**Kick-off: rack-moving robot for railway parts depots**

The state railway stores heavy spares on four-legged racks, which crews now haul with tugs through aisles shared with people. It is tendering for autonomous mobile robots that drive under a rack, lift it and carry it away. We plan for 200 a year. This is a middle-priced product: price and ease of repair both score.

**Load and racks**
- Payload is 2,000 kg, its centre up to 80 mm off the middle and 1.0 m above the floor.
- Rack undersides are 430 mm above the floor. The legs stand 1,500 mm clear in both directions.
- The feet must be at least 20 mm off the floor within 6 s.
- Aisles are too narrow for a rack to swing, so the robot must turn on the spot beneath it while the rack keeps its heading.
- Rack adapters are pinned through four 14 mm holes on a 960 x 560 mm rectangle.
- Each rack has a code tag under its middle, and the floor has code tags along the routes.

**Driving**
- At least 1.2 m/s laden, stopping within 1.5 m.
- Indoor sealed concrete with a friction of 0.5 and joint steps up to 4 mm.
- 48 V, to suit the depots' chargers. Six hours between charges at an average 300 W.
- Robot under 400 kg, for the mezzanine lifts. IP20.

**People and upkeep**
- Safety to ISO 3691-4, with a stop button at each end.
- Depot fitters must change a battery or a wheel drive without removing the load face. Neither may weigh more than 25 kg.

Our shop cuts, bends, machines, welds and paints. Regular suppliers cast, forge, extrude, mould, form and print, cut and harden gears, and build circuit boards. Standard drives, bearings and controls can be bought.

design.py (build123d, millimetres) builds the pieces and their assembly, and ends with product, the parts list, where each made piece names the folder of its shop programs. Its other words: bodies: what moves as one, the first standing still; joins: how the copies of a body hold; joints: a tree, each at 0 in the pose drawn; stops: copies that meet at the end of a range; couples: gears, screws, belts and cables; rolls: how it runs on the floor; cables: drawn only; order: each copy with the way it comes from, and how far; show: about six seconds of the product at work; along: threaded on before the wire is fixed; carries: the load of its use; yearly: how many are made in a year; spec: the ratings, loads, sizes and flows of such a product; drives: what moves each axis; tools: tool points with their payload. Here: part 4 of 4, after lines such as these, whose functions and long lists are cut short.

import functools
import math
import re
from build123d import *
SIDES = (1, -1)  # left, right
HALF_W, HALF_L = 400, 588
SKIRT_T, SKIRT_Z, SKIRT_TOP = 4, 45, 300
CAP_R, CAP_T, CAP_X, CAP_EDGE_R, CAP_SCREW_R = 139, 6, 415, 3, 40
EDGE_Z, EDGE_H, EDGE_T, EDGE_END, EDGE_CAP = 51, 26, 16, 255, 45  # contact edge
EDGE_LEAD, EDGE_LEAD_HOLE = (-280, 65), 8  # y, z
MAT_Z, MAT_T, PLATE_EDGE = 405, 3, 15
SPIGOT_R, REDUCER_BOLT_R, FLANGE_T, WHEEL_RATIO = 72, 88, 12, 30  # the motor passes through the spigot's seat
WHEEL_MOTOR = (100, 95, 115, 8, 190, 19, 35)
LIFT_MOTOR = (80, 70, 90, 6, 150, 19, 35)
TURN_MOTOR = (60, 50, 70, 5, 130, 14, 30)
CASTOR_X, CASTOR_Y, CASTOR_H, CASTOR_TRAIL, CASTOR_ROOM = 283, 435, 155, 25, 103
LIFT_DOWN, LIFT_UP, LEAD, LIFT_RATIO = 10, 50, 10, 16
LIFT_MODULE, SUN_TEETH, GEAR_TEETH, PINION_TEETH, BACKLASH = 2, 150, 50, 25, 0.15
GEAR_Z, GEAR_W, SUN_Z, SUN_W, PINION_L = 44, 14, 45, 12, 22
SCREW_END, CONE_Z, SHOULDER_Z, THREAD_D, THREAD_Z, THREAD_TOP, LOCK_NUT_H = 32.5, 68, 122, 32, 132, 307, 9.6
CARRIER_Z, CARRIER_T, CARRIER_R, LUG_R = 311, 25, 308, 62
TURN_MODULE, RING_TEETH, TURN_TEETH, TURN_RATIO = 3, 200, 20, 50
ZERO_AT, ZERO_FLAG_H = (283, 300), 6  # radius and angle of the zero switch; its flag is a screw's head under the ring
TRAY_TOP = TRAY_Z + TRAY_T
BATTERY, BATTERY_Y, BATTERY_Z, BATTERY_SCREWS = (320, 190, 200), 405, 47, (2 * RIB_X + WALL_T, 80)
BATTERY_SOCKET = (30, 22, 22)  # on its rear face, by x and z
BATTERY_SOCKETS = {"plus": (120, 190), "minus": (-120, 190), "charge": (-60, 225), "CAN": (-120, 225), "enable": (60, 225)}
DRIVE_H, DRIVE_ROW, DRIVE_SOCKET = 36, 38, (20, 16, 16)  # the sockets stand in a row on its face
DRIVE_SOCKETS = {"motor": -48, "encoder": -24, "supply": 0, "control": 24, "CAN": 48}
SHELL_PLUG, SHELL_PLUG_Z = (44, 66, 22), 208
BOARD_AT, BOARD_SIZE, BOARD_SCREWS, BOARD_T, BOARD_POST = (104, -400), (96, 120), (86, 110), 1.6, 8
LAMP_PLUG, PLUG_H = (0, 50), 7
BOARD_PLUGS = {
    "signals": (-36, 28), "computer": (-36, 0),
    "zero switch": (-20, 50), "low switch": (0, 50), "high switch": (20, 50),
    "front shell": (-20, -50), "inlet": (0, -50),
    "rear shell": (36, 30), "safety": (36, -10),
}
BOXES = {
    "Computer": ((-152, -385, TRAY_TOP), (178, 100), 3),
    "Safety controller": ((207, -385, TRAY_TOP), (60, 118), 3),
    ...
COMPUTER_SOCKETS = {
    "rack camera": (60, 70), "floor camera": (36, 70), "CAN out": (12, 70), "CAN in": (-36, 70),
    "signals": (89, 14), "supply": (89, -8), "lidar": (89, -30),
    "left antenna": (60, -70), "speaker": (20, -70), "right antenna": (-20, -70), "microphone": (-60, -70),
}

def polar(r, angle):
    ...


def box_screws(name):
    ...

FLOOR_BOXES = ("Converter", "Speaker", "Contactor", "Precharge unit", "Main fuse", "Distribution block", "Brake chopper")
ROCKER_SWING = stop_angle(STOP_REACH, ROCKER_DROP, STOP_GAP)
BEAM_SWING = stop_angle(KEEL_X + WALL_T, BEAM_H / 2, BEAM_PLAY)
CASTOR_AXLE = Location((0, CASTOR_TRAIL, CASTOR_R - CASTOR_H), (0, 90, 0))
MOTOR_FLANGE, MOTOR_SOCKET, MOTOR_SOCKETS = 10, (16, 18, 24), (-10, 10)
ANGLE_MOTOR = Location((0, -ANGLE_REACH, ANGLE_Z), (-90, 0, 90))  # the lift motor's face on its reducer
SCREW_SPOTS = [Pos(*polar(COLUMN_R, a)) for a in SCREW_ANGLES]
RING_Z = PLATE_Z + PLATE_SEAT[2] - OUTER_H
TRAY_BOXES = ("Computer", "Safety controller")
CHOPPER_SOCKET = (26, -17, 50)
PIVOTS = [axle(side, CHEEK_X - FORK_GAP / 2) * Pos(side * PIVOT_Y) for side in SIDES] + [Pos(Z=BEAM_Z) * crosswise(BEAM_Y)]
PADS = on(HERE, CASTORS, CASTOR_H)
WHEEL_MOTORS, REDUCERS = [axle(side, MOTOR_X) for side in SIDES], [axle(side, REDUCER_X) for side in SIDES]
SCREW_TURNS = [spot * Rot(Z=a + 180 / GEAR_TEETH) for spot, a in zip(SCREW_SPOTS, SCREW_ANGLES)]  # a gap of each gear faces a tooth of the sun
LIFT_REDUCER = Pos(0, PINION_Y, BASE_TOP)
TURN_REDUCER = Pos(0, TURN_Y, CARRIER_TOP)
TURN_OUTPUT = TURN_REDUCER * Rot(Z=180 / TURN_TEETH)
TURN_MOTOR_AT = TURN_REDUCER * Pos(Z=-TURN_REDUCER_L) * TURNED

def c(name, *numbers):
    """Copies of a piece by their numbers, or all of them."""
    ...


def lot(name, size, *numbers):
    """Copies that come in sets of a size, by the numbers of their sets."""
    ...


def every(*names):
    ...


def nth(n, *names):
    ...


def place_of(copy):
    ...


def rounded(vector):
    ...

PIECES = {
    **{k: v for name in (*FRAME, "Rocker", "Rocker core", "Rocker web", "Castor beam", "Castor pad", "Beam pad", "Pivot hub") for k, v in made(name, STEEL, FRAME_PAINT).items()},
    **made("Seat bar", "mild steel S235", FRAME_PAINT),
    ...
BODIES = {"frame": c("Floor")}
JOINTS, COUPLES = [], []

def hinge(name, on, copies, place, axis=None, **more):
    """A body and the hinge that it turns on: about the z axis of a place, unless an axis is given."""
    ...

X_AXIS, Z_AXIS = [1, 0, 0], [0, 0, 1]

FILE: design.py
for n, side in ((1, "left"), (2, "right")):
    carried = nth(n, "Rocker", "Rocker core", "Rocker web", "Pivot hub", "Castor pad", "Castor plate", "Hub reducer", "Wheel motor")
    carried += lot("Pivot bush", 2, n) + lot("Castor screw", 4, n) + lot("Castor nut", 4, n) + lot("Reducer screw", 8, n) + lot("Wheel motor screw", 4, n)
    hinge(f"{side} rocker", "frame", carried, PIVOTS[n - 1], X_AXIS, range=[-ROCKER_SWING, ROCKER_SWING], holds_by="load")
    hinge(f"{side} wheel", f"{side} rocker", nth(n, "Hub reducer output", "Rim", "Tyre", "Hub cap") + lot("Rim screw", 8, n) + lot("Cap post", 3, n) + lot("Cap screw", 3, n), REDUCERS[n - 1], X_AXIS)
    hinge(f"{side} rotor", f"{side} rocker", nth(n, "Wheel motor shaft", "Hub reducer input"), WHEEL_MOTORS[n - 1], X_AXIS)
    COUPLES.append({"follows": f"{side} rotor", "drive": f"{side} wheel", "ratio": -WHEEL_RATIO, "between": nth(n, "Hub reducer input", "Hub reducer output"), "unit": True})
carried = ["Castor beam-1", "Pivot hub-3"] + c("Beam pad") + c("Castor plate", 3, 4) + lot("Pivot bush", 2, 3) + lot("Castor screw", 4, 3, 4) + lot("Castor nut", 4, 3, 4)
hinge("castor beam", "frame", carried, PIVOTS[2], range=[-BEAM_SWING, BEAM_SWING], holds_by="load")
for n, arm in enumerate(("left rocker", "right rocker", "castor beam", "castor beam"), 1):
    hinge(f"castor {n} swivel", arm, c("Castor fork", n), PADS[n - 1], holds_by="load")
    hinge(f"castor {n} wheel", f"castor {n} swivel", c("Castor wheels", n), PADS[n - 1] * CASTOR_AXLE)

BODIES["carrier"] = every("Carrier", "Sleeve", "Ball nut", "Guide bush", "Nut screw", "Sleeve screw", "Column cap", "Slewing ring inner", "Ring screw", "Motor mount", "Mount screw")
BODIES["carrier"] += every("Turn reducer", "Turn reducer screw", "Turn motor", "Turn motor screw", "Guard half", "Guard lid", "Guard screw", "Well", "Well screw")
BODIES["carrier"] += ["Camera-2", "Proximity switch-3", "Sensor nut-5", "Tie post-3"] + lot("Camera screw", 2, 2) + c("Grease nipple")[4:]
# The lift's range is from stop to stop; the controller halts 0.5 mm short of each, and the motor's brake holds the load.
JOINTS.append({"name": "lift", "type": "slide", "on": "frame", "moves": "carrier", "at": [0, 0, CARRIER_Z], "axis": Z_AXIS, "range": [-LIFT_DOWN, LIFT_UP]})
for n, spot in enumerate(SCREW_SPOTS, 1):
    hinge(f"screw {n}", "frame", nth(n, "Ball screw", "Gear key", "Screw gear", "Lock nut") + c("Bearing cone", n, n + 3), spot * Pos(Z=SHOULDER_Z))
    COUPLES.append({"follows": f"screw {n}", "drive": "lift", "ratio": -360 / LEAD, "between": nth(n, "Ball screw", "Ball nut"), "unit": True})
hinge("sun gear", "frame", every("Sun gear", "Sun bearing outer"), Pos(Z=SUN_Z))
hinge("lift pinion", "frame", nth(1, "Lift pinion", "Lift reducer output", "Pinion key", "End washer", "Pinion screw"), LIFT_REDUCER)
hinge("lift rotor", "frame", every("Lift motor shaft", "Lift reducer input"), LIFT_REDUCER * ANGLE_MOTOR)
hinge("turntable", "carrier", every("Slewing ring outer", "Zero flag", "Load plate", "Mat", "Label plate", "Plate screw", "Dowel"), Pos(Z=RING_Z))
hinge("turn pinion", "carrier", every("Turn pinion", "Turn reducer output") + nth(2, "Pinion key", "End washer", "Pinion screw"), TURN_REDUCER)
hinge("turn rotor", "carrier", every("Turn motor shaft", "Turn reducer input"), TURN_MOTOR_AT)
# Power runs from each rotor to its axis, and the sun gear drives all three screws, whose nuts are levelled tooth by tooth.
COUPLES += [
    {"follows": "sun gear", "drive": "screw 1", "ratio": -GEAR_TEETH / SUN_TEETH, "between": ["Sun gear-1", "Screw gear-1"]},
    {"follows": "lift pinion", "drive": "sun gear", "ratio": -SUN_TEETH / PINION_TEETH, "between": ["Lift pinion-1", "Sun gear-1"]},
    {"follows": "lift rotor", "drive": "lift pinion", "ratio": LIFT_RATIO, "between": every("Lift reducer input", "Lift reducer output"), "unit": True},
    {"follows": "turn pinion", "drive": "turntable", "ratio": -RING_TEETH / TURN_TEETH, "between": ["Turn pinion-1", "Slewing ring outer-1"]},
    {"follows": "turn rotor", "drive": "turn pinion", "ratio": TURN_RATIO, "between": every("Turn reducer input", "Turn reducer output"), "unit": True},
]
STOPS = [
    *[{"joint": f"{side} rocker", "at": way * ROCKER_SWING, "between": [f"Rocker-{n}", f"Stop rail-{n}"]} for n, side in ((1, "left"), (2, "right")) for way in (1, -1)],
    {"joint": "castor beam", "at": BEAM_SWING, "between": ["Castor beam-1", "Keel-2"]},
    {"joint": "castor beam", "at": -BEAM_SWING, "between": ["Castor beam-1", "Keel-1"]},
    {"joint": "lift", "at": -LIFT_DOWN, "between": ["Guide bush-1", "Guide post-1"]},
    {"joint": "lift", "at": LIFT_UP, "between": ["Guide bush-1", "Stop washer-3"]},
]


def joined(how, one, *others):
    return [[one, other, how] for other in others]


FASCIAS = [(1, "Front fascia-1"), (2, "Rear fascia-1")]
# MIG fillet welds on frame, rockers and beam; TIG on the guard; solvent cement and adhesive on the shells.
JOINS = [
    *joined("weld", "Floor-1", *every("Side wall", "Front wall", "Rear wall", "Rocker cheek", "Keel", "Beam cheek", "Battery rib", "Seat bar", "Cheek web", "Stop rail")),
    *joined("weld", "Front wall-1", *every("Side wall", "Keel", "Keel brace"), "Seat bar-3"),
    *joined("weld", "Rear wall-1", *every("Side wall", "Battery rib")),
    *[join for n in (1, 2) for join in joined("weld", f"Keel-{n}", *c("Beam cheek"), f"Keel brace-{n}") + joined("weld", f"Side wall-{n}", *nth(n, "Seat bar", "Keel brace"))],
    *[join for n in (1, 2) for web in c("Cheek web", n, n + 2) for join in joined("weld", web, *nth(n, "Side wall", "Rocker cheek", "Stop rail"))],
    *[join for n in (1, 2) for leg in nth(n, "Rocker", "Rocker web") for join in joined("weld", leg, *nth(n, "Pivot hub", "Castor pad"))],
    *[join for n in (1, 2) for join in joined("weld", f"Rocker core-{n}", *nth(n, "Rocker", "Rocker web"))],
    *joined("weld", "Castor beam-1", "Pivot hub-3", *c("Beam pad")),
    *joined("weld", "Guard lid-1", *c("Guard half")),
    *[join for n in (1, 2, 3) for join in joined("press", f"Bearing housing-{n}", *c("Shaft seal", n, n + 3))],
    *joined("press", "Carrier-1", *c("Column cap")),
    ["Dowel-1", "Slewing ring outer-1", "press"],
    *joined("snap", "Floor-1", *c("Floor plug")),
    ["Foam ring-1", "Floor-1", "glue"],
    *[join for n in (1, 2, 3) for join in joined("press", f"Pivot hub-{n}", *lot("Pivot bush", 2, n)) + joined("press", f"Bearing housing-{n}", *c("Bearing cup", n, n + 3))],
    *[[f"Tyre-{n}", f"Rim-{n}", "overmould"] for n in (1, 2)],
    *[[*nth(n, "Pin circlip", "Pivot pin"), "snap"] for n in (1, 2, 3)],
    ["Sun circlip-1", "Sun hub-1", "snap"],
    ["Sun bearing outer-1", "Sun gear-1", "press"],
    *[[*nth(n, "Keel strip", "Keel"), "glue"] for n in (1, 2)],
    *joined("glue", "Front wall-1", *c("Slot strip")),
    *joined("glue", "Load plate-1", "Mat-1", "Label plate-1"),
    *[join for n, panel in FASCIAS for join in joined("glue", f"Skirt-{n}", panel, *nth(n, "Foot ledge", "Head ledge", "Left arch", "Right arch", "Contact edge"))],
    *[join for n, panel in FASCIAS for join in joined("glue", f"Sill-{n}", panel, *nth(n, "Foot ledge", "Contact edge")) + joined("glue", panel, *lot("Lens", 2, n), f"Shell plug-{n}")],
    *[join for n in (1, 2) for join in joined("press", f"Head ledge-{n}", *lot("Insert", 4, n))],  # knurled, and pressed in hot
    *joined("glue", "Front fascia-1", *nth(1, "Button panel", "Switch pocket", "Microphone", "Range eye")),
    *joined("glue", "Rear fascia-1", *c("Switch pocket", 2, 3)),
]
UP, DOWN, FRONT, REAR = [0, 0, 1], [0, 0, -1], [0, -1, 0], [0, 1, 0]


def put(copies, way=None, travel=300):
    return [{"put": copies, **({"from": way, "travel": travel} if way else {})}]


def each(copies, way, travel=300):
    return [step for copy in copies for step in put([copy], way, travel)]


def axial(copies, travel=45, sign=1):
    """Copies that go in along their own z axes, as screws do: one step for each direction."""
    ways = {}
    for copy in copies:
        ways.setdefault(tuple(rounded(place_of(copy).z_axis.direction * sign)), []).append(copy)
    return [step for way, lot_ in ways.items() for step in put(lot_, list(way), travel)]


def group(name, steps, way, travel=300):
    return [{"group": name, "steps": steps}] + put([f"@{name}"], way, travel)


def box_fitted(*names):
    """Boxes put down, then their screws. The converter slides its last few millimetres, under a keel's brace."""
    numbers = [name for name in BOXES for _ in box_screws(name)]
    steps = [{"put": c(name), "path": [[15, 0, 0], [0, 0, 300]]} if name == "Converter" else put(c(name), UP)[0] for name in names]
    return steps + axial([f"Box screw-{k}" for k, name in enumerate(numbers, 1) if name in names], 300)


def arm_steps(n, weldment, castors):
    steps = weldment + axial(lot("Pivot bush", 2, n), 30)
    steps += [step for k in castors for step in put(nth(k, "Castor plate", "Castor fork", "Castor wheels"), DOWN, 30)]
    steps += axial(lot("Castor screw", 4, *castors), 35)
    for side, nuts in ((-1, lot("Castor nut", 4, *castors)[::2]), (1, lot("Castor nut", 4, *castors)[1::2])):  # up beside the wheels, then in under the plate
        steps += [{"put": nuts, "path": [[0, 0, -13], [15 * side, 0, 0], [0, 0, -CASTOR_H]]}]
    return steps


def rocker_weldment(n):
    return put(c("Rocker", n)) + axial(c("Pivot hub", n), 70) + each(nth(n, "Rocker core", "Rocker web"), [-SIDES[n - 1], 0, 0], 40) + put(c("Castor pad", n), DOWN, 30)


BEAM_WELDMENT = put(c("Castor beam")) + axial(c("Pivot hub", 3), 70) + [step for n, side in enumerate(SIDES, 1) for step in put(c("Beam pad", n), [side, 0, 0], 160)]


def wheel_drive_steps(n):
    """Motor and reducer go in and come out as one, from the side, with the rocker and the lift in place."""
    unit = put(nth(n, "Hub reducer", "Hub reducer input", "Hub reducer output")) + axial(nth(n, "Wheel motor", "Wheel motor shaft"), 50, -1)
    unit += axial(lot("Wheel motor screw", 4, n), WHEEL_MOTOR[4] + 10)
    return group(f"wheel drive {n}", unit, [SIDES[n - 1], 0, 0]) + axial(lot("Reducer screw", 8, n), 100)


def shell_steps(n, panel, inward, fittings):
    steps = put(c("Skirt", n)) + put([panel], inward, 700) + put(c("Sill", n), DOWN, 40) + put(c("Foot ledge", n), DOWN, 40) + put(c("Head ledge", n), UP, 40) + axial(lot("Insert", 4, n), 15)
    steps += axial(nth(n, "Left arch", "Right arch"), 20) + put(c("Contact edge", n), DOWN, 50)
    steps += axial(lot("Lens", 2, n), 40, -1) + axial(lot("Lamp board", 2, n), 20, -1) + axial(lot("Lamp screw", 4, n), 15) + axial(c("Shell plug", n), 20, -1)
    return steps + fittings


def switch_steps(pockets, switches, nuts):
    return axial(pockets, 40, -1) + [step for copies in switches for step in put(copies, rounded(place_of(copies[0]).z_axis.direction), 70)] + axial(nuts, 50)


FRONT_FITTINGS = switch_steps(nth(1, "Button panel", "Switch pocket", "Microphone", "Range eye"), [nth(1, "Stop body", "Stop head"), c("Push button")], c("Switch nut", 1, 4, 5, 6))
REAR_FITTINGS = switch_steps(c("Switch pocket", 2, 3), [nth(2, "Stop body", "Stop head"), c("Main switch")], c("Switch nut", 2, 3))
ORDER = [
    *put(c("Floor")), *each(every("Rear wall", "Front wall", "Side wall", "Seat bar", "Cheek web", "Stop rail", "Rocker cheek", "Keel", "Beam cheek", "Battery rib", "Keel brace"), UP),
    *put(every("Foot post", "Base stud", "Foam ring"), UP), *put(c("Seat washer", 1, 2, 3), UP), *put(c("Ball washer", 1, 2, 3), UP), *axial(every("Keel strip", "Slot strip"), 15),
    *axial(c("Servo drive"), 320), *axial(c("Drive screw"), 320), *box_fitted(*FLOOR_BOXES),
    *group("lift unit", [
        *put(c("Lift base")), *put(every("Bearing housing", "Guide post", "Sun hub"), UP, 130), *axial(every("Housing screw", "Sun hub screw")),
        *axial(c("Stop washer", 1, 2), 20), *axial(c("Post screw", 1, 2)),
        *[step for n in range(1, 7) for step in axial(nth(n, "Bearing cup", "Bearing cone"), 30)], *axial(c("Shaft seal")[:3], 15), *axial(c("Shaft seal")[3:], 15, -1),
        *axial(c("Grease nipple")[:4], 12),
        *group("sun", put(c("Sun gear")) + put(every("Sun bearing outer", "Sun bearing inner"), DOWN, 20), DOWN, 30), *put(c("Sun circlip"), DOWN, 20),
        *[step for n in (1, 2, 3) for step in group(f"screw column {n}", put(nth(n, "Ball screw", "Ball nut")) + put(c("Sleeve", n), UP, 130) + axial(lot("Nut screw", 6, n), 30), UP, 90)],
        *[step for n in (1, 2, 3) for step in put(c("Gear key", n), rounded(SCREW_TURNS[n - 1].x_axis.direction), 8)],
        *put(c("Screw gear"), DOWN, 40), *put(c("Lock nut"), DOWN, 20),
        *[step for n in (1, 2) for step in group(f"guide column {n}", put(c("Guide bush", n)) + put(c("Sleeve", n + 3), UP, 60) + axial(lot("Nut screw", 6, n + 3), 30), UP, 110)],
        *axial(c("Stop washer", 3, 4), 80), *axial(c("Post screw", 3, 4), 100), *axial(c("Grease nipple")[4:], 12),
    ], UP), *put(c("Seat washer", 4, 5, 6), UP), *put(c("Ball washer", 4, 5, 6), UP), *axial(c("Base nut")), *put(c("Floor plug"), DOWN, 15),
    *[step for n in (1, 2) for step in group(f"rocker {n}", arm_steps(n, rocker_weldment(n), [n]), UP)],
    *group("beam", arm_steps(3, BEAM_WELDMENT, [3, 4]), UP), *put(c("Pivot shim")[:6], UP, 120),
    *axial(c("Pivot pin"), 95), *axial(c("Pivot shim")[6:], 10, -1), *axial(c("Pin circlip"), 10, -1), *axial(c("Keeper screw"), 20),
    *wheel_drive_steps(1), *wheel_drive_steps(2),
    *[step for n, side in enumerate(SIDES, 1) for step in group(f"wheel {n}", put(c("Rim", n)) + [{"put": c("Tyre", n), "in_place": "poured"}], [side, 0, 0], 100)],
    *axial(every("Rim screw", "Cap post")),
    *put(["Camera-1"], UP), *axial(lot("Camera screw", 2, 1)), *box_fitted("Inertial unit"),
    *group("stroke switches", put(c("Switch bracket")) + axial(c("Proximity switch", 1, 2), 60) + axial(c("Sensor nut", 1, 2, 3, 4), 35), UP), *axial(c("Bracket screw", 1, 2)),
    *group("lift drive", [
        *put(every("Lift reducer", "Lift reducer input", "Lift reducer output")), *put(every("Lift motor", "Lift motor shaft"), FRONT, 50), *axial(c("Lift motor screw"), 25),
        *put(["Pinion key-1"], REAR, 10), *put(c("Lift pinion"), DOWN, 30), *axial(["End washer-1"], 10), *axial(["Pinion screw-1"], 20),
    ], UP), *axial(c("Lift reducer screw")),
    *put(c("Duct"), UP), *axial(c("Duct screw")),
    *group("tray", [
        *put(c("Tray")), *put(every("Board post", "Antenna"), UP, 30), *axial(c("Tie post", 1, 2), 15), *axial(c("Sensor nut", 6, 7), 15), *put(c("Distribution board"), UP, 30), *axial(c("Board screw")), *box_fitted(*TRAY_BOXES),
        *group("lidar", put(c("Lidar bracket")) + put(c("Lidar"), UP, 20) + axial(c("Lidar screw"), 15), UP), *axial(c("Box screw")[-2:]),
    ], UP), *axial(c("Tray screw")),
    *group("carrier", [
        *put(c("Carrier")), *axial(["Tie post-3"], 15),
        *group("turn drive", [
            *put(every("Turn reducer", "Turn reducer input", "Turn reducer output")), *put(c("Motor mount"), UP, 40), *axial(c("Turn reducer screw")),
            *put(["Pinion key-2"], rounded(TURN_OUTPUT.x_axis.direction), 10), *put(c("Turn pinion"), UP, 30), *axial(["End washer-2"], 10), *axial(["Pinion screw-2"], 20),
        ], UP), *axial(c("Mount screw")),
        *put(every("Turn motor", "Turn motor shaft"), DOWN, 40), *axial(c("Turn motor screw"), 20),
        *put(["Proximity switch-3"], DOWN, 60), *axial(["Sensor nut-5"]),
        *put(["Camera-2"], UP, 100), *axial(lot("Camera screw", 2, 2)),
        *group("ring", put(every("Slewing ring inner", "Slewing ring outer")) + axial(["Zero flag-1", "Dowel-1"], 15), UP, 60), *axial(c("Ring screw")),
        *group("guard", put(c("Guard lid")) + each(c("Guard half"), DOWN, 20), UP, 110), *axial(c("Guard screw"), 15),
    ], UP), *axial(c("Sleeve screw")), *axial(c("Column cap")), *put(c("Well"), UP, 80), *axial(c("Well screw")),
    *group("front shell", shell_steps(1, "Front fascia-1", REAR, FRONT_FITTINGS), FRONT, 700),
    *axial(lot("Skirt screw", 6, 1)), *put(c("Front deck"), UP, 150), *axial(lot("Deck screw", 4, 1)),
    *group("load plate", put(c("Load plate")) + put(every("Mat", "Label plate"), UP, 20), UP, 50), *axial(c("Plate screw")),
    # The battery comes and goes from the rear, under the load plate, with only the rear deck, the rear shell and the port off.
    *put(c("Battery"), REAR), *axial(c("Battery screw")),
    *group("port", put(c("Port bracket")) + axial(c("Charging port"), 20) + axial(c("Port screw"), 15), REAR, 80), *axial(c("Bracket screw", 3, 4), 15),
    *group("rear shell", shell_steps(2, "Rear fascia-1", FRONT, REAR_FITTINGS), REAR, 700),
    *axial(c("Skirt screw", 7, 8, 9, 10), 400), {"put": c("Skirt screw", 11, 12), "path": [[0, 0, SKIRT_TOP], [0, 100, 0]]},
    *put(c("Rear deck"), REAR, 700), *axial(lot("Deck screw", 4, 2), 15),
    *axial(c("Hub cap"), 30), *axial(c("Cap screw")),
]


def tip(copy, x, y, z):
    """A terminal of a copy, from the piece's own coordinates."""
    return tuple((place_of(copy) * Pos(x, y, z)).position)


def run(start, way, end, body="frame"):
    """A tied-down length of cable. Each word of its way is a straight: along its axes to the number, or else as far as the end."""
    points = [Vector(start)]
    for word in way.split()[:-1]:
        moves = dict(re.findall(r"([xyz])(-?\d*)", word))
        points.append(Vector([float(moves[axis] or last) if axis in moves else here for axis, here, last in zip("xyz", points[-1], end)]))
    return body, points + [Vector(end)]


def cable(d, colour, *runs):
    """Bends have a radius of 3.75 diameters; between two runs the cable hangs free, as a loop."""
    through = []
    for body, points in runs:
        ways = [(b - a).normalized() for a, b in zip(points, points[1:])]
        marks, r = [(points[0], ways[0])], 3.75 * d
        for corner, before, after in zip(points[1:], ways, ways[1:]):
            half = math.radians(before.get_angle(after)) / 2
            middle = corner + (after - before).normalized() * r * (1 / math.cos(half) - 1)
            marks += [(corner - before * r * math.tan(half), before), (middle, (before + after).normalized()), (corner + after * r * math.tan(half), after)]
        through += [[body, rounded(at), rounded(way)] for at, way in marks + [(points[-1], ways[-1])]]
    return {"d": d, "finish": f"{colour} rubber", "through": through}


def stub(start, way, body):
    """The first 10 mm of a cable that leaves a moving terminal."""
    return body, [Vector(start), Vector(start) + Vector(way) * 10]


def motor(copy, size, n, rear=False):
    """A motor's power (0) or encoder (1) plug, from its top or its rear face."""
    return tip(copy, MOTOR_SOCKETS[n], size[0] / 2 + (10 if rear else MOTOR_SOCKET[1]), -0.7 * size[4] - rear * MOTOR_SOCKET[2] / 2)


def drive(n, socket, aside=0):
    return tip(f"Servo drive-{n}", DRIVE_SOCKETS[socket] + aside, DRIVE_ROW, DRIVE_H + DRIVE_SOCKET[2])


def board(plug):
    return tip("Distribution board-1", *BOARD_PLUGS[plug], BOARD_T + PLUG_H)


def lamp(n):
    return tip(f"Lamp board-{n}", *LAMP_PLUG, -PLUG_H)


def shell(n, side, height):
    """A lead's way into one side of a shell's plug, or into its back (0)."""
    w, _, depth = SHELL_PLUG
    return tip(f"Shell plug-{n}", side * w / 2, height, -depth / 2 if side else -depth - 12)


def computer(socket):
    return tip("Computer-1", *COMPUTER_SOCKETS[socket], 22)


def safety(x, side):
    return tip("Safety controller-1", x, 42 * side, 46)


def block(x, y):
    return tip("Distribution block-1", x, y, 70)


def converter(x):
    return tip("Converter-1", x, -46, 38)


def battery(socket, side=0):
    """An angled plug, with its lead turned to one side, or upward (0)."""
    (x, z), (w, depth, h) = BATTERY_SOCKETS[socket], BATTERY_SOCKET
    return x + side * w / 2, BATTERY_Y + (BATTERY[1] + depth) / 2, z + (0 if side else h / 2)


# 48 V motor rail: battery (40 Ah; 125 A, 200 A for 30 s) -> 125 A fuse -> two contactors in series -> fused block -> four drives; 25 mm2.
#   A wheel drive takes 37 A rated and 82 A at peak, for 5 s at most (60 A fuse, 10 mm2), the lift's 19 A (30 A, 4 mm2) and the
#   turntable's 10 A (20 A, 2.5 mm2). With the logic that is 108 A when all run at their ratings, and 169 A with both wheels at peak.
#   Each drive feeds its motor and that motor's brake through an orange cable, and reads its encoder through a green one.
#   A brake chopper hangs on the block, behind the contactors (50 A fuse, 6 mm2). Whenever the battery can't take the energy of
#   braking, it holds the rail at 57 V: it takes 3.2 kW and 4 kJ, and a laden stop from top speed returns 2.3 kW and 2.2 kJ.
#   The main switch works the contactor inside the battery: when it is off, no lead outside the pack is live.
# 24 V rail, 6 A of 8: 10 A fuse -> converter, ahead of the two contactors, so it stays on in every stop. One output goes to the board,
#   which fuses it for the computer (35 W, with cameras, inertial unit, microphone and loudspeaker), the safety controller (with
#   the lidar and three coils), lamps and sensors. The other goes through the safety controller to the drives' logic and brakes.
# Charging, 54.6 V 40 A: port -> battery, switched by the pack. It ends at 95 %, which leaves room for the energy of braking;
#   the robot parks at 10 %, which is kept for the 24 V rail.
# Safety circuit: a drive's control lead carries its 24 V, both STO channels, the ramp request, brake release and the safe encoder's signal.
#   From the encoders the controller knows speed, direction, lift height and the plate's angle, and picks the lidar's field by them.
#   Whatever sweeps ground that the lidar can't see is held to 0.1 m/s (safely limited speed): reversing, the tail's swing in a
#   curve, and the corners of body and plate in a turn on the spot, which is 8 degrees/s. They stop in 12 mm, within a contact edge.
#   Only a locked setting for fenced areas, which nobody enters, lifts that limit.
#   The ultrasonic sensor watches the way ahead under the lidar's plane, out to 2.5 m; the longest stop takes 1.6 m.
#   Lidar or ultrasonic sensor start a monitored ramp (SS1); at rest STO follows and the brakes close, while the contactors stay shut.
#   A stop button or a contact edge starts the same ramp, and both contactors open at its end, after 2.2 s at the latest.
#   A missed ramp opens them at once, and the brakes stop the laden robot at 0.95 m/s2, which locks no tyre on a friction of 0.5.
#   The mirror contacts are read before each reset, and the precharge unit bridges the second contactor until the drives' capacitors are full.
#   While the release button is held at rest, the safety controller opens the brakes of wheels and turntable, but never the lift's,
#   also with a stop latched or the computer dead.
# The stroke and zero switches, the ultrasonic sensor's range and the start button reach the computer through the board. All leads of a shell meet in its plug.
CABLES = [
    # 48 V: battery, fuse, contactors, block, drives and motors
    cable(10, "red", run(battery("plus", 1), "x yz230 z", tip("Main fuse-1", 0, 16, 44))),  # battery plus to fuse
    cable(10, "red", run(tip("Main fuse-1", 0, -16, 44), "z160 xy z", tip("Contactor-1", 14, 0, 70))),  # fuse to first contactor
    cable(10, "red", run(tip("Contactor-1", -14, 0, 70), "z145 x z", tip("Contactor-2", 14, 0, 70))),  # contactor to contactor
    cable(10, "red", run(tip("Contactor-2", -14, 0, 70), "z165 xy z", block(16, -26))),  # switched plus to the block
    cable(10, "black", run(battery("minus", -1), "x y z", block(16, 26))),  # battery minus to the block
    cable(4, "red", run(tip("Contactor-2", 14, 5, 64), "y305 x y z", tip("Precharge unit-1", 14, 0, 42))),  # precharge, in
    cable(4, "red", run(tip("Precharge unit-1", 0, 0, 42), "z x", tip("Contactor-2", -19, 0, 64))),  # precharge, out
    cable(10, "black", run(tip("Charging port-1", 0, 13, -11), "z x", battery("charge", 1))),  # charging, with its CAN pair
    cable(10, "black", run(block(-16, -26), "z228 x-150y239 x130 x271y285z255 y x360 z x", drive(1, "supply"))),  # left drive's supply
    cable(10, "black", run(block(-16, 26), "z228 x-270y232z255 y x-360 z x", drive(2, "supply"))),  # right drive's supply
    cable(8, "black", run(block(-16, 0), "z150 x-250y245z255 y-245 xy-275z180 y-380 z y", drive(3, "supply"))),  # lift drive's supply
    cable(7, "black", run(block(16, 0), "z185 x250y255 z255 y-240 x205z180 y-373 xz y", drive(4, "supply"))),  # turntable drive's supply
    cable(8, "black", run(block(0, 26), "z145 xy z", tip("Brake chopper-1", *CHOPPER_SOCKET))),  # brake chopper, both poles
    cable(10, "orange", stub(motor("Wheel motor-1", WHEEL_MOTOR, 0), UP, "left rocker"), run((235, -80, 250), "y x360 z x", drive(1, "motor"))),  # left motor and brake
    cable(6, "green", stub(motor("Wheel motor-1", WHEEL_MOTOR, 1), UP, "left rocker"), run((236, -80, 265), "y x345 z x", drive(1, "encoder"))),  # left encoder
    cable(10, "orange", stub(motor("Wheel motor-2", WHEEL_MOTOR, 0), UP, "right rocker"), run((-235, -80, 265), "y-260 x-360y-270z y x", drive(2, "motor"))),  # right motor and brake
    cable(6, "green", stub(motor("Wheel motor-2", WHEEL_MOTOR, 1), UP, "right rocker"), run((-236, -80, 250), "y-150 y-190z222 y-280 x-345 yz x", drive(2, "encoder"))),  # right encoder
    cable(8, "orange", run(motor("Lift motor-1", LIFT_MOTOR, 0, True), "y-125 xy-275z180 y-380 z y", drive(3, "motor"))),  # lift motor and brake
    cable(6, "green", run(motor("Lift motor-1", LIFT_MOTOR, 1, True), "y-270 z130 xz180 y-370 z y", drive(3, "encoder"))),  # lift encoder
    cable(8, "orange", stub(motor("Turn motor-1", TURN_MOTOR, 0, True), DOWN, "carrier"), run((102, -378, 126), "z y", drive(4, "motor"))),  # turntable motor and brake
    cable(6, "green", stub(motor("Turn motor-1", TURN_MOTOR, 1, True), DOWN, "carrier"), run((126, -370, 130), "z y", drive(4, "encoder"))),  # turntable encoder
    # 24 V
    cable(4, "red", run(tip("Main fuse-1", 0, 0, 40), "z265 x260 y-260 z215 y x z", converter(20))),  # 10 A fuse to the converter
    cable(4, "black", run(block(0, 0), "z170 x-255 z260 y-285 z225 x-60 y z90 x z", converter(-20))),  # converter's minus
    cable(6, "black", run(converter(-7), "z100 x45 z255 xy z", board("inlet"))),  # 24 V to the board
    cable(5, "black", run(converter(7), "z220 xyz300 z", safety(6, -1))),  # 24 V for the drives' logic and the brakes
    cable(5, "black", run(board("computer"), "z250 y-440 x-20y-430z y x", computer("supply"))),  # computer's supply
    cable(5, "black", run(board("safety"), "z280 xy z", safety(-30, -1))),  # safety controller's supply and status
    # Safety circuit
    cable(6, "yellow", run(safety(30, 1), "z285 x350y-270z275 yz x", drive(1, "control"))),  # left drive's control
    cable(6, "yellow", run(safety(-30, 1), "z285 y-410 x-54y-370z221 y-310 x-335 x-345yz x", drive(2, "control"))),  # right drive's control
    cable(6, "yellow", run(safety(-18, -1), "z290 x140 x-30y-375z210 z x y", drive(3, "control"))),  # lift drive's control
    cable(6, "yellow", run(safety(30, -1), "z285 y-380 x285y-340z205 xy-380z y", drive(4, "control"))),  # turntable drive's control
    cable(4, "yellow", run(tip("Contactor-1", 0, -18, 64), "z190 x230 x265y240z y-280 xyz280 z", safety(18, 1))),  # first coil and mirror contact
    cable(4, "yellow", run(tip("Contactor-2", 0, -18, 64), "z195 x250y240z265 y-200 xyz280 z", safety(6, 1))),  # second coil and mirror contact
    cable(4, "yellow", run(tip("Precharge unit-1", -14, 0, 42), "z175 x x270z265 y-230 x240y-295z280 x y z", safety(-6, 1))),  # precharge relay's coil
    cable(5, "yellow", run(tip("Lidar-1", 15, 48, 20), "y-455 x160y-465z280 xy z", safety(-6, -1))),  # lidar's supply, field selection and safety outputs
    cable(5, "yellow", run(shell(1, 0, 15), "y-485 x175 z xyz290 z", safety(18, -1))),  # front stop button, edge, ultrasonic sensor's safe outputs, reset and brake release
    cable(5, "yellow", run(shell(2, 0, 0), "y510 x205 y270 x255y250z y-230 yz220 z285 x z", safety(-18, 1))),  # rear stop button and edge
    # Cameras, sensors, sound and wireless
    cable(5, "blue", run(tip("Camera-2", 0, 0, -44), "z271 xy z", (-92, -100, 241), "carrier"), run((-92, -285, TRAY_TOP + 22), "y", computer("rack camera"))),  # rack camera
    cable(4, "grey", run(tip("Proximity switch-3", 0, 0, -50), "z", (*polar(*ZERO_AT), 240), "carrier"), run((84, -265, 235), "z255 y z", board("zero switch"))),  # zero switch
    cable(5, "blue", run(tip("Camera-1", 0, 0, -44), "z155 xy-275z195 z y", computer("floor camera"))),  # floor camera
    cable(5, "blue", run(tip("Lidar-1", -15, 48, 20), "y-470 x-40yz x", computer("lidar"))),  # lidar data
    cable(6, "grey", run(board("signals"), "z285 x10y-420z x-50y x", computer("signals"))),  # computer's inputs and outputs
    cable(4, "grey", run(tip("Proximity switch-1", 0, 0, -50), "y-275 xz250 y z", board("low switch"))),  # lower stroke switch
    cable(4, "grey", run(tip("Proximity switch-2", 0, 0, -50), "y-270 xy-300z250 y z", board("high switch"))),  # upper stroke switch
    cable(4, "grey", run(shell(1, 0, 0), "y-505 x50 z250 xy z", board("front shell"))),  # front lamps, start button and range
    cable(4, "white", run(shell(2, 0, -15), "y525 x215 x225y255z260 x260 y-250 xy-340 y z", board("rear shell"))),  # rear lamps
    cable(4, "red", run(shell(2, 0, 17), "y x", battery("enable", -1))),  # main switch to the battery
    cable(3, "black", run(shell(1, 0, -15), "y-505 xy-495z y", computer("microphone"))),  # microphone to the computer
    cable(3, "black", run(tip("Speaker-1", 0, 0, 42), "z90 xy-515z y", computer("speaker"))),  # loudspeaker
    cable(3, "black", run(tip("Antenna-1", 0, -6, -10), "y-500 x55 z x y", computer("left antenna"))),  # left antenna
    cable(3, "black", run(tip("Antenna-2", 0, -6, -10), "y-500 xz y", computer("right antenna"))),  # right antenna
    # CAN bus
    cable(4, "purple", run(battery("CAN"), "z265 x-260 y-240 x-350yz230 z x", drive(2, "CAN", -6))),  # battery to right drive
    cable(4, "purple", run(drive(2, "CAN", 6), "x-335 y-335 x-215 xy-370z y", drive(3, "CAN", 6))),  # right drive to lift drive
    cable(4, "purple", run(drive(3, "CAN", -6), "y-365 z175 y-275 xz y", computer("CAN in"))),  # lift drive to computer
    cable(4, "purple", run(computer("CAN out"), "y-265 x120y-275z175 y-365 xy-385z y", drive(4, "CAN", -6))),  # computer to turntable drive
    cable(4, "purple", run(drive(4, "CAN", 6), "y-375 x350y-305 y x", drive(1, "CAN", -6))),  # turntable drive to left drive
    cable(4, "purple", run(drive(1, "CAN", 6), "x340 y-280z240 x255 z130 x y z", tip("Inertial unit-1", 0, 0, 30))),  # left drive to inertial unit, with its supply
    # In the front shell
    cable(4, "yellow", run(tip("Stop body-1", 0, 0, -38), "y-500 z280 x85yz x", shell(1, 1, 20))),  # stop button
    cable(4, "yellow", run((HALF_W, *EDGE_LEAD), "x380 y-480z285 x105y z x", shell(1, 1, 0))),  # contact edge
    cable(4, "white", run(lamp(1), "z220 x160y-540z y x", shell(1, 1, -20))),  # left lamp
    cable(4, "yellow", run(tip("Push button-3", 0, 0, -30), "y-530 z200 y x-90z x", shell(1, -1, 25))),  # reset button
    cable(4, "grey", run(tip("Push button-2", 0, 0, -30), "y-525 x-125 x-90yz x", shell(1, -1, 15))),  # start button
    cable(4, "yellow", run(tip("Push button-1", 0, 0, -30), "y-520 x-110 yz x", shell(1, -1, 5))),  # brake release button
    cable(3, "black", run(tip("Microphone-1", 0, 0, -12), "y-530 x-115 x-85yz x", shell(1, -1, -5))),  # microphone
    cable(4, "white", run(lamp(2), "y-490 x-110yz x", shell(1, -1, -15))),  # right lamp
    cable(4, "yellow", run(tip("Range eye-1", 0, 0, -26), "y-535 z y x", shell(1, -1, -25))),  # ultrasonic sensor
    # In the rear shell
    cable(4, "yellow", run(tip("Stop body-2", 0, 0, -38), "y500 z280 x-85yz x", shell(2, 1, 20))),  # stop button
    cable(4, "yellow", run((-HALF_W, -EDGE_LEAD[0], EDGE_LEAD[1]), "x-380 y485z285 x-105y z x", shell(2, 1, 0))),  # contact edge
    cable(4, "white", run(lamp(3), "z x-135y x", shell(2, 1, -20))),  # right lamp
    cable(4, "red", run(tip("Main switch-1", 0, 0, -38), "y500 z280 x85yz x", shell(2, -1, 20))),  # main switch
    cable(4, "white", run(lamp(4), "y490 x115yz x", shell(2, -1, -20))),  # left lamp
]

LIFT_GEARING = LIFT_RATIO * GEAR_TEETH / PINION_TEETH  # motor turns to a turn of the screws

# Limits of use: the load's centre lies within 100 mm of the lift's axis and 1.2 m above the floor at most. Laden, the robot
# starts and stops at 0.8 m/s2 on a floor with a friction of 0.5 or more, and takes steps of 5 mm at 0.3 m/s or more. It turns on
# the spot, at 8 degrees/s where people may be, and backs only to dock.
product = {
    "name": "Lifting mobile robot 2000 kg",
    "yearly": 200,
    "pieces": PIECES,
    "bodies": BODIES,
    "joins": JOINS,
    "joints": JOINTS,
    "stops": STOPS,
    "couples": COUPLES,
    "drives": [  # motor torque x gearing x efficiency; the peaks are what the reducers, screws and keys bear
        *[{"joint": f"{side} wheel", "by": nth(n, "Wheel motor", "Wheel motor shaft"), "rated": 135, "peak": 300, "speed": 3000 * 6 / WHEEL_RATIO, "brake": True}
          for n, side in ((1, "left"), (2, "right"))],
        {"joint": "lift", "by": every("Lift motor", "Lift motor shaft"), "rated": 36000, "peak": 45000, "speed": round(3000 / 60 / LIFT_GEARING * LEAD, 1), "brake": True},
        {"joint": "turntable", "by": every("Turn motor", "Turn motor shaft"), "rated": 570, "peak": 750, "speed": 3000 * 6 / TURN_RATIO * TURN_TEETH / RING_TEETH, "brake": True},
    ],
    "tools": [{"on": "Load plate-1", "at": [0, 0, MAT_Z + MAT_T], "payload_kg": 2000}],
    "rolls": {"along": FRONT, "wheels": [["left wheel", "Tyre-1"], ["right wheel", "Tyre-2"], *[[f"castor {n} wheel", f"Castor wheels-{n}"] for n in (1, 2, 3, 4)]]},
    "carries": [{"on": ["Mat-1"], "newtons": 19620}],
    "cables": CABLES,
    "order": ORDER,
    "show": [
        {"move": {"lift": -LIFT_DOWN}, "seconds": 0.6},
        {"light": True, "seconds": 0.2},
        {"move": {"roll": 500}, "seconds": 1.2},
        {"move": {"lift": LIFT_UP}, "seconds": 1.2},
        {"move": {"turntable": 180}, "seconds": 1.8},
        {"move": {"roll": 1000}, "seconds": 1.2},
        {"move": {"lift": -LIFT_DOWN}, "seconds": 1},
    ],
    "spec": {"size": [2 * (CAP_X + CAP_T), 2 * (HALF_L + EDGE_T), MAT_Z + MAT_T], "grams": 300000, "volts": 48, "watts": 300, "ip": 20, "run_hours": 6},
}
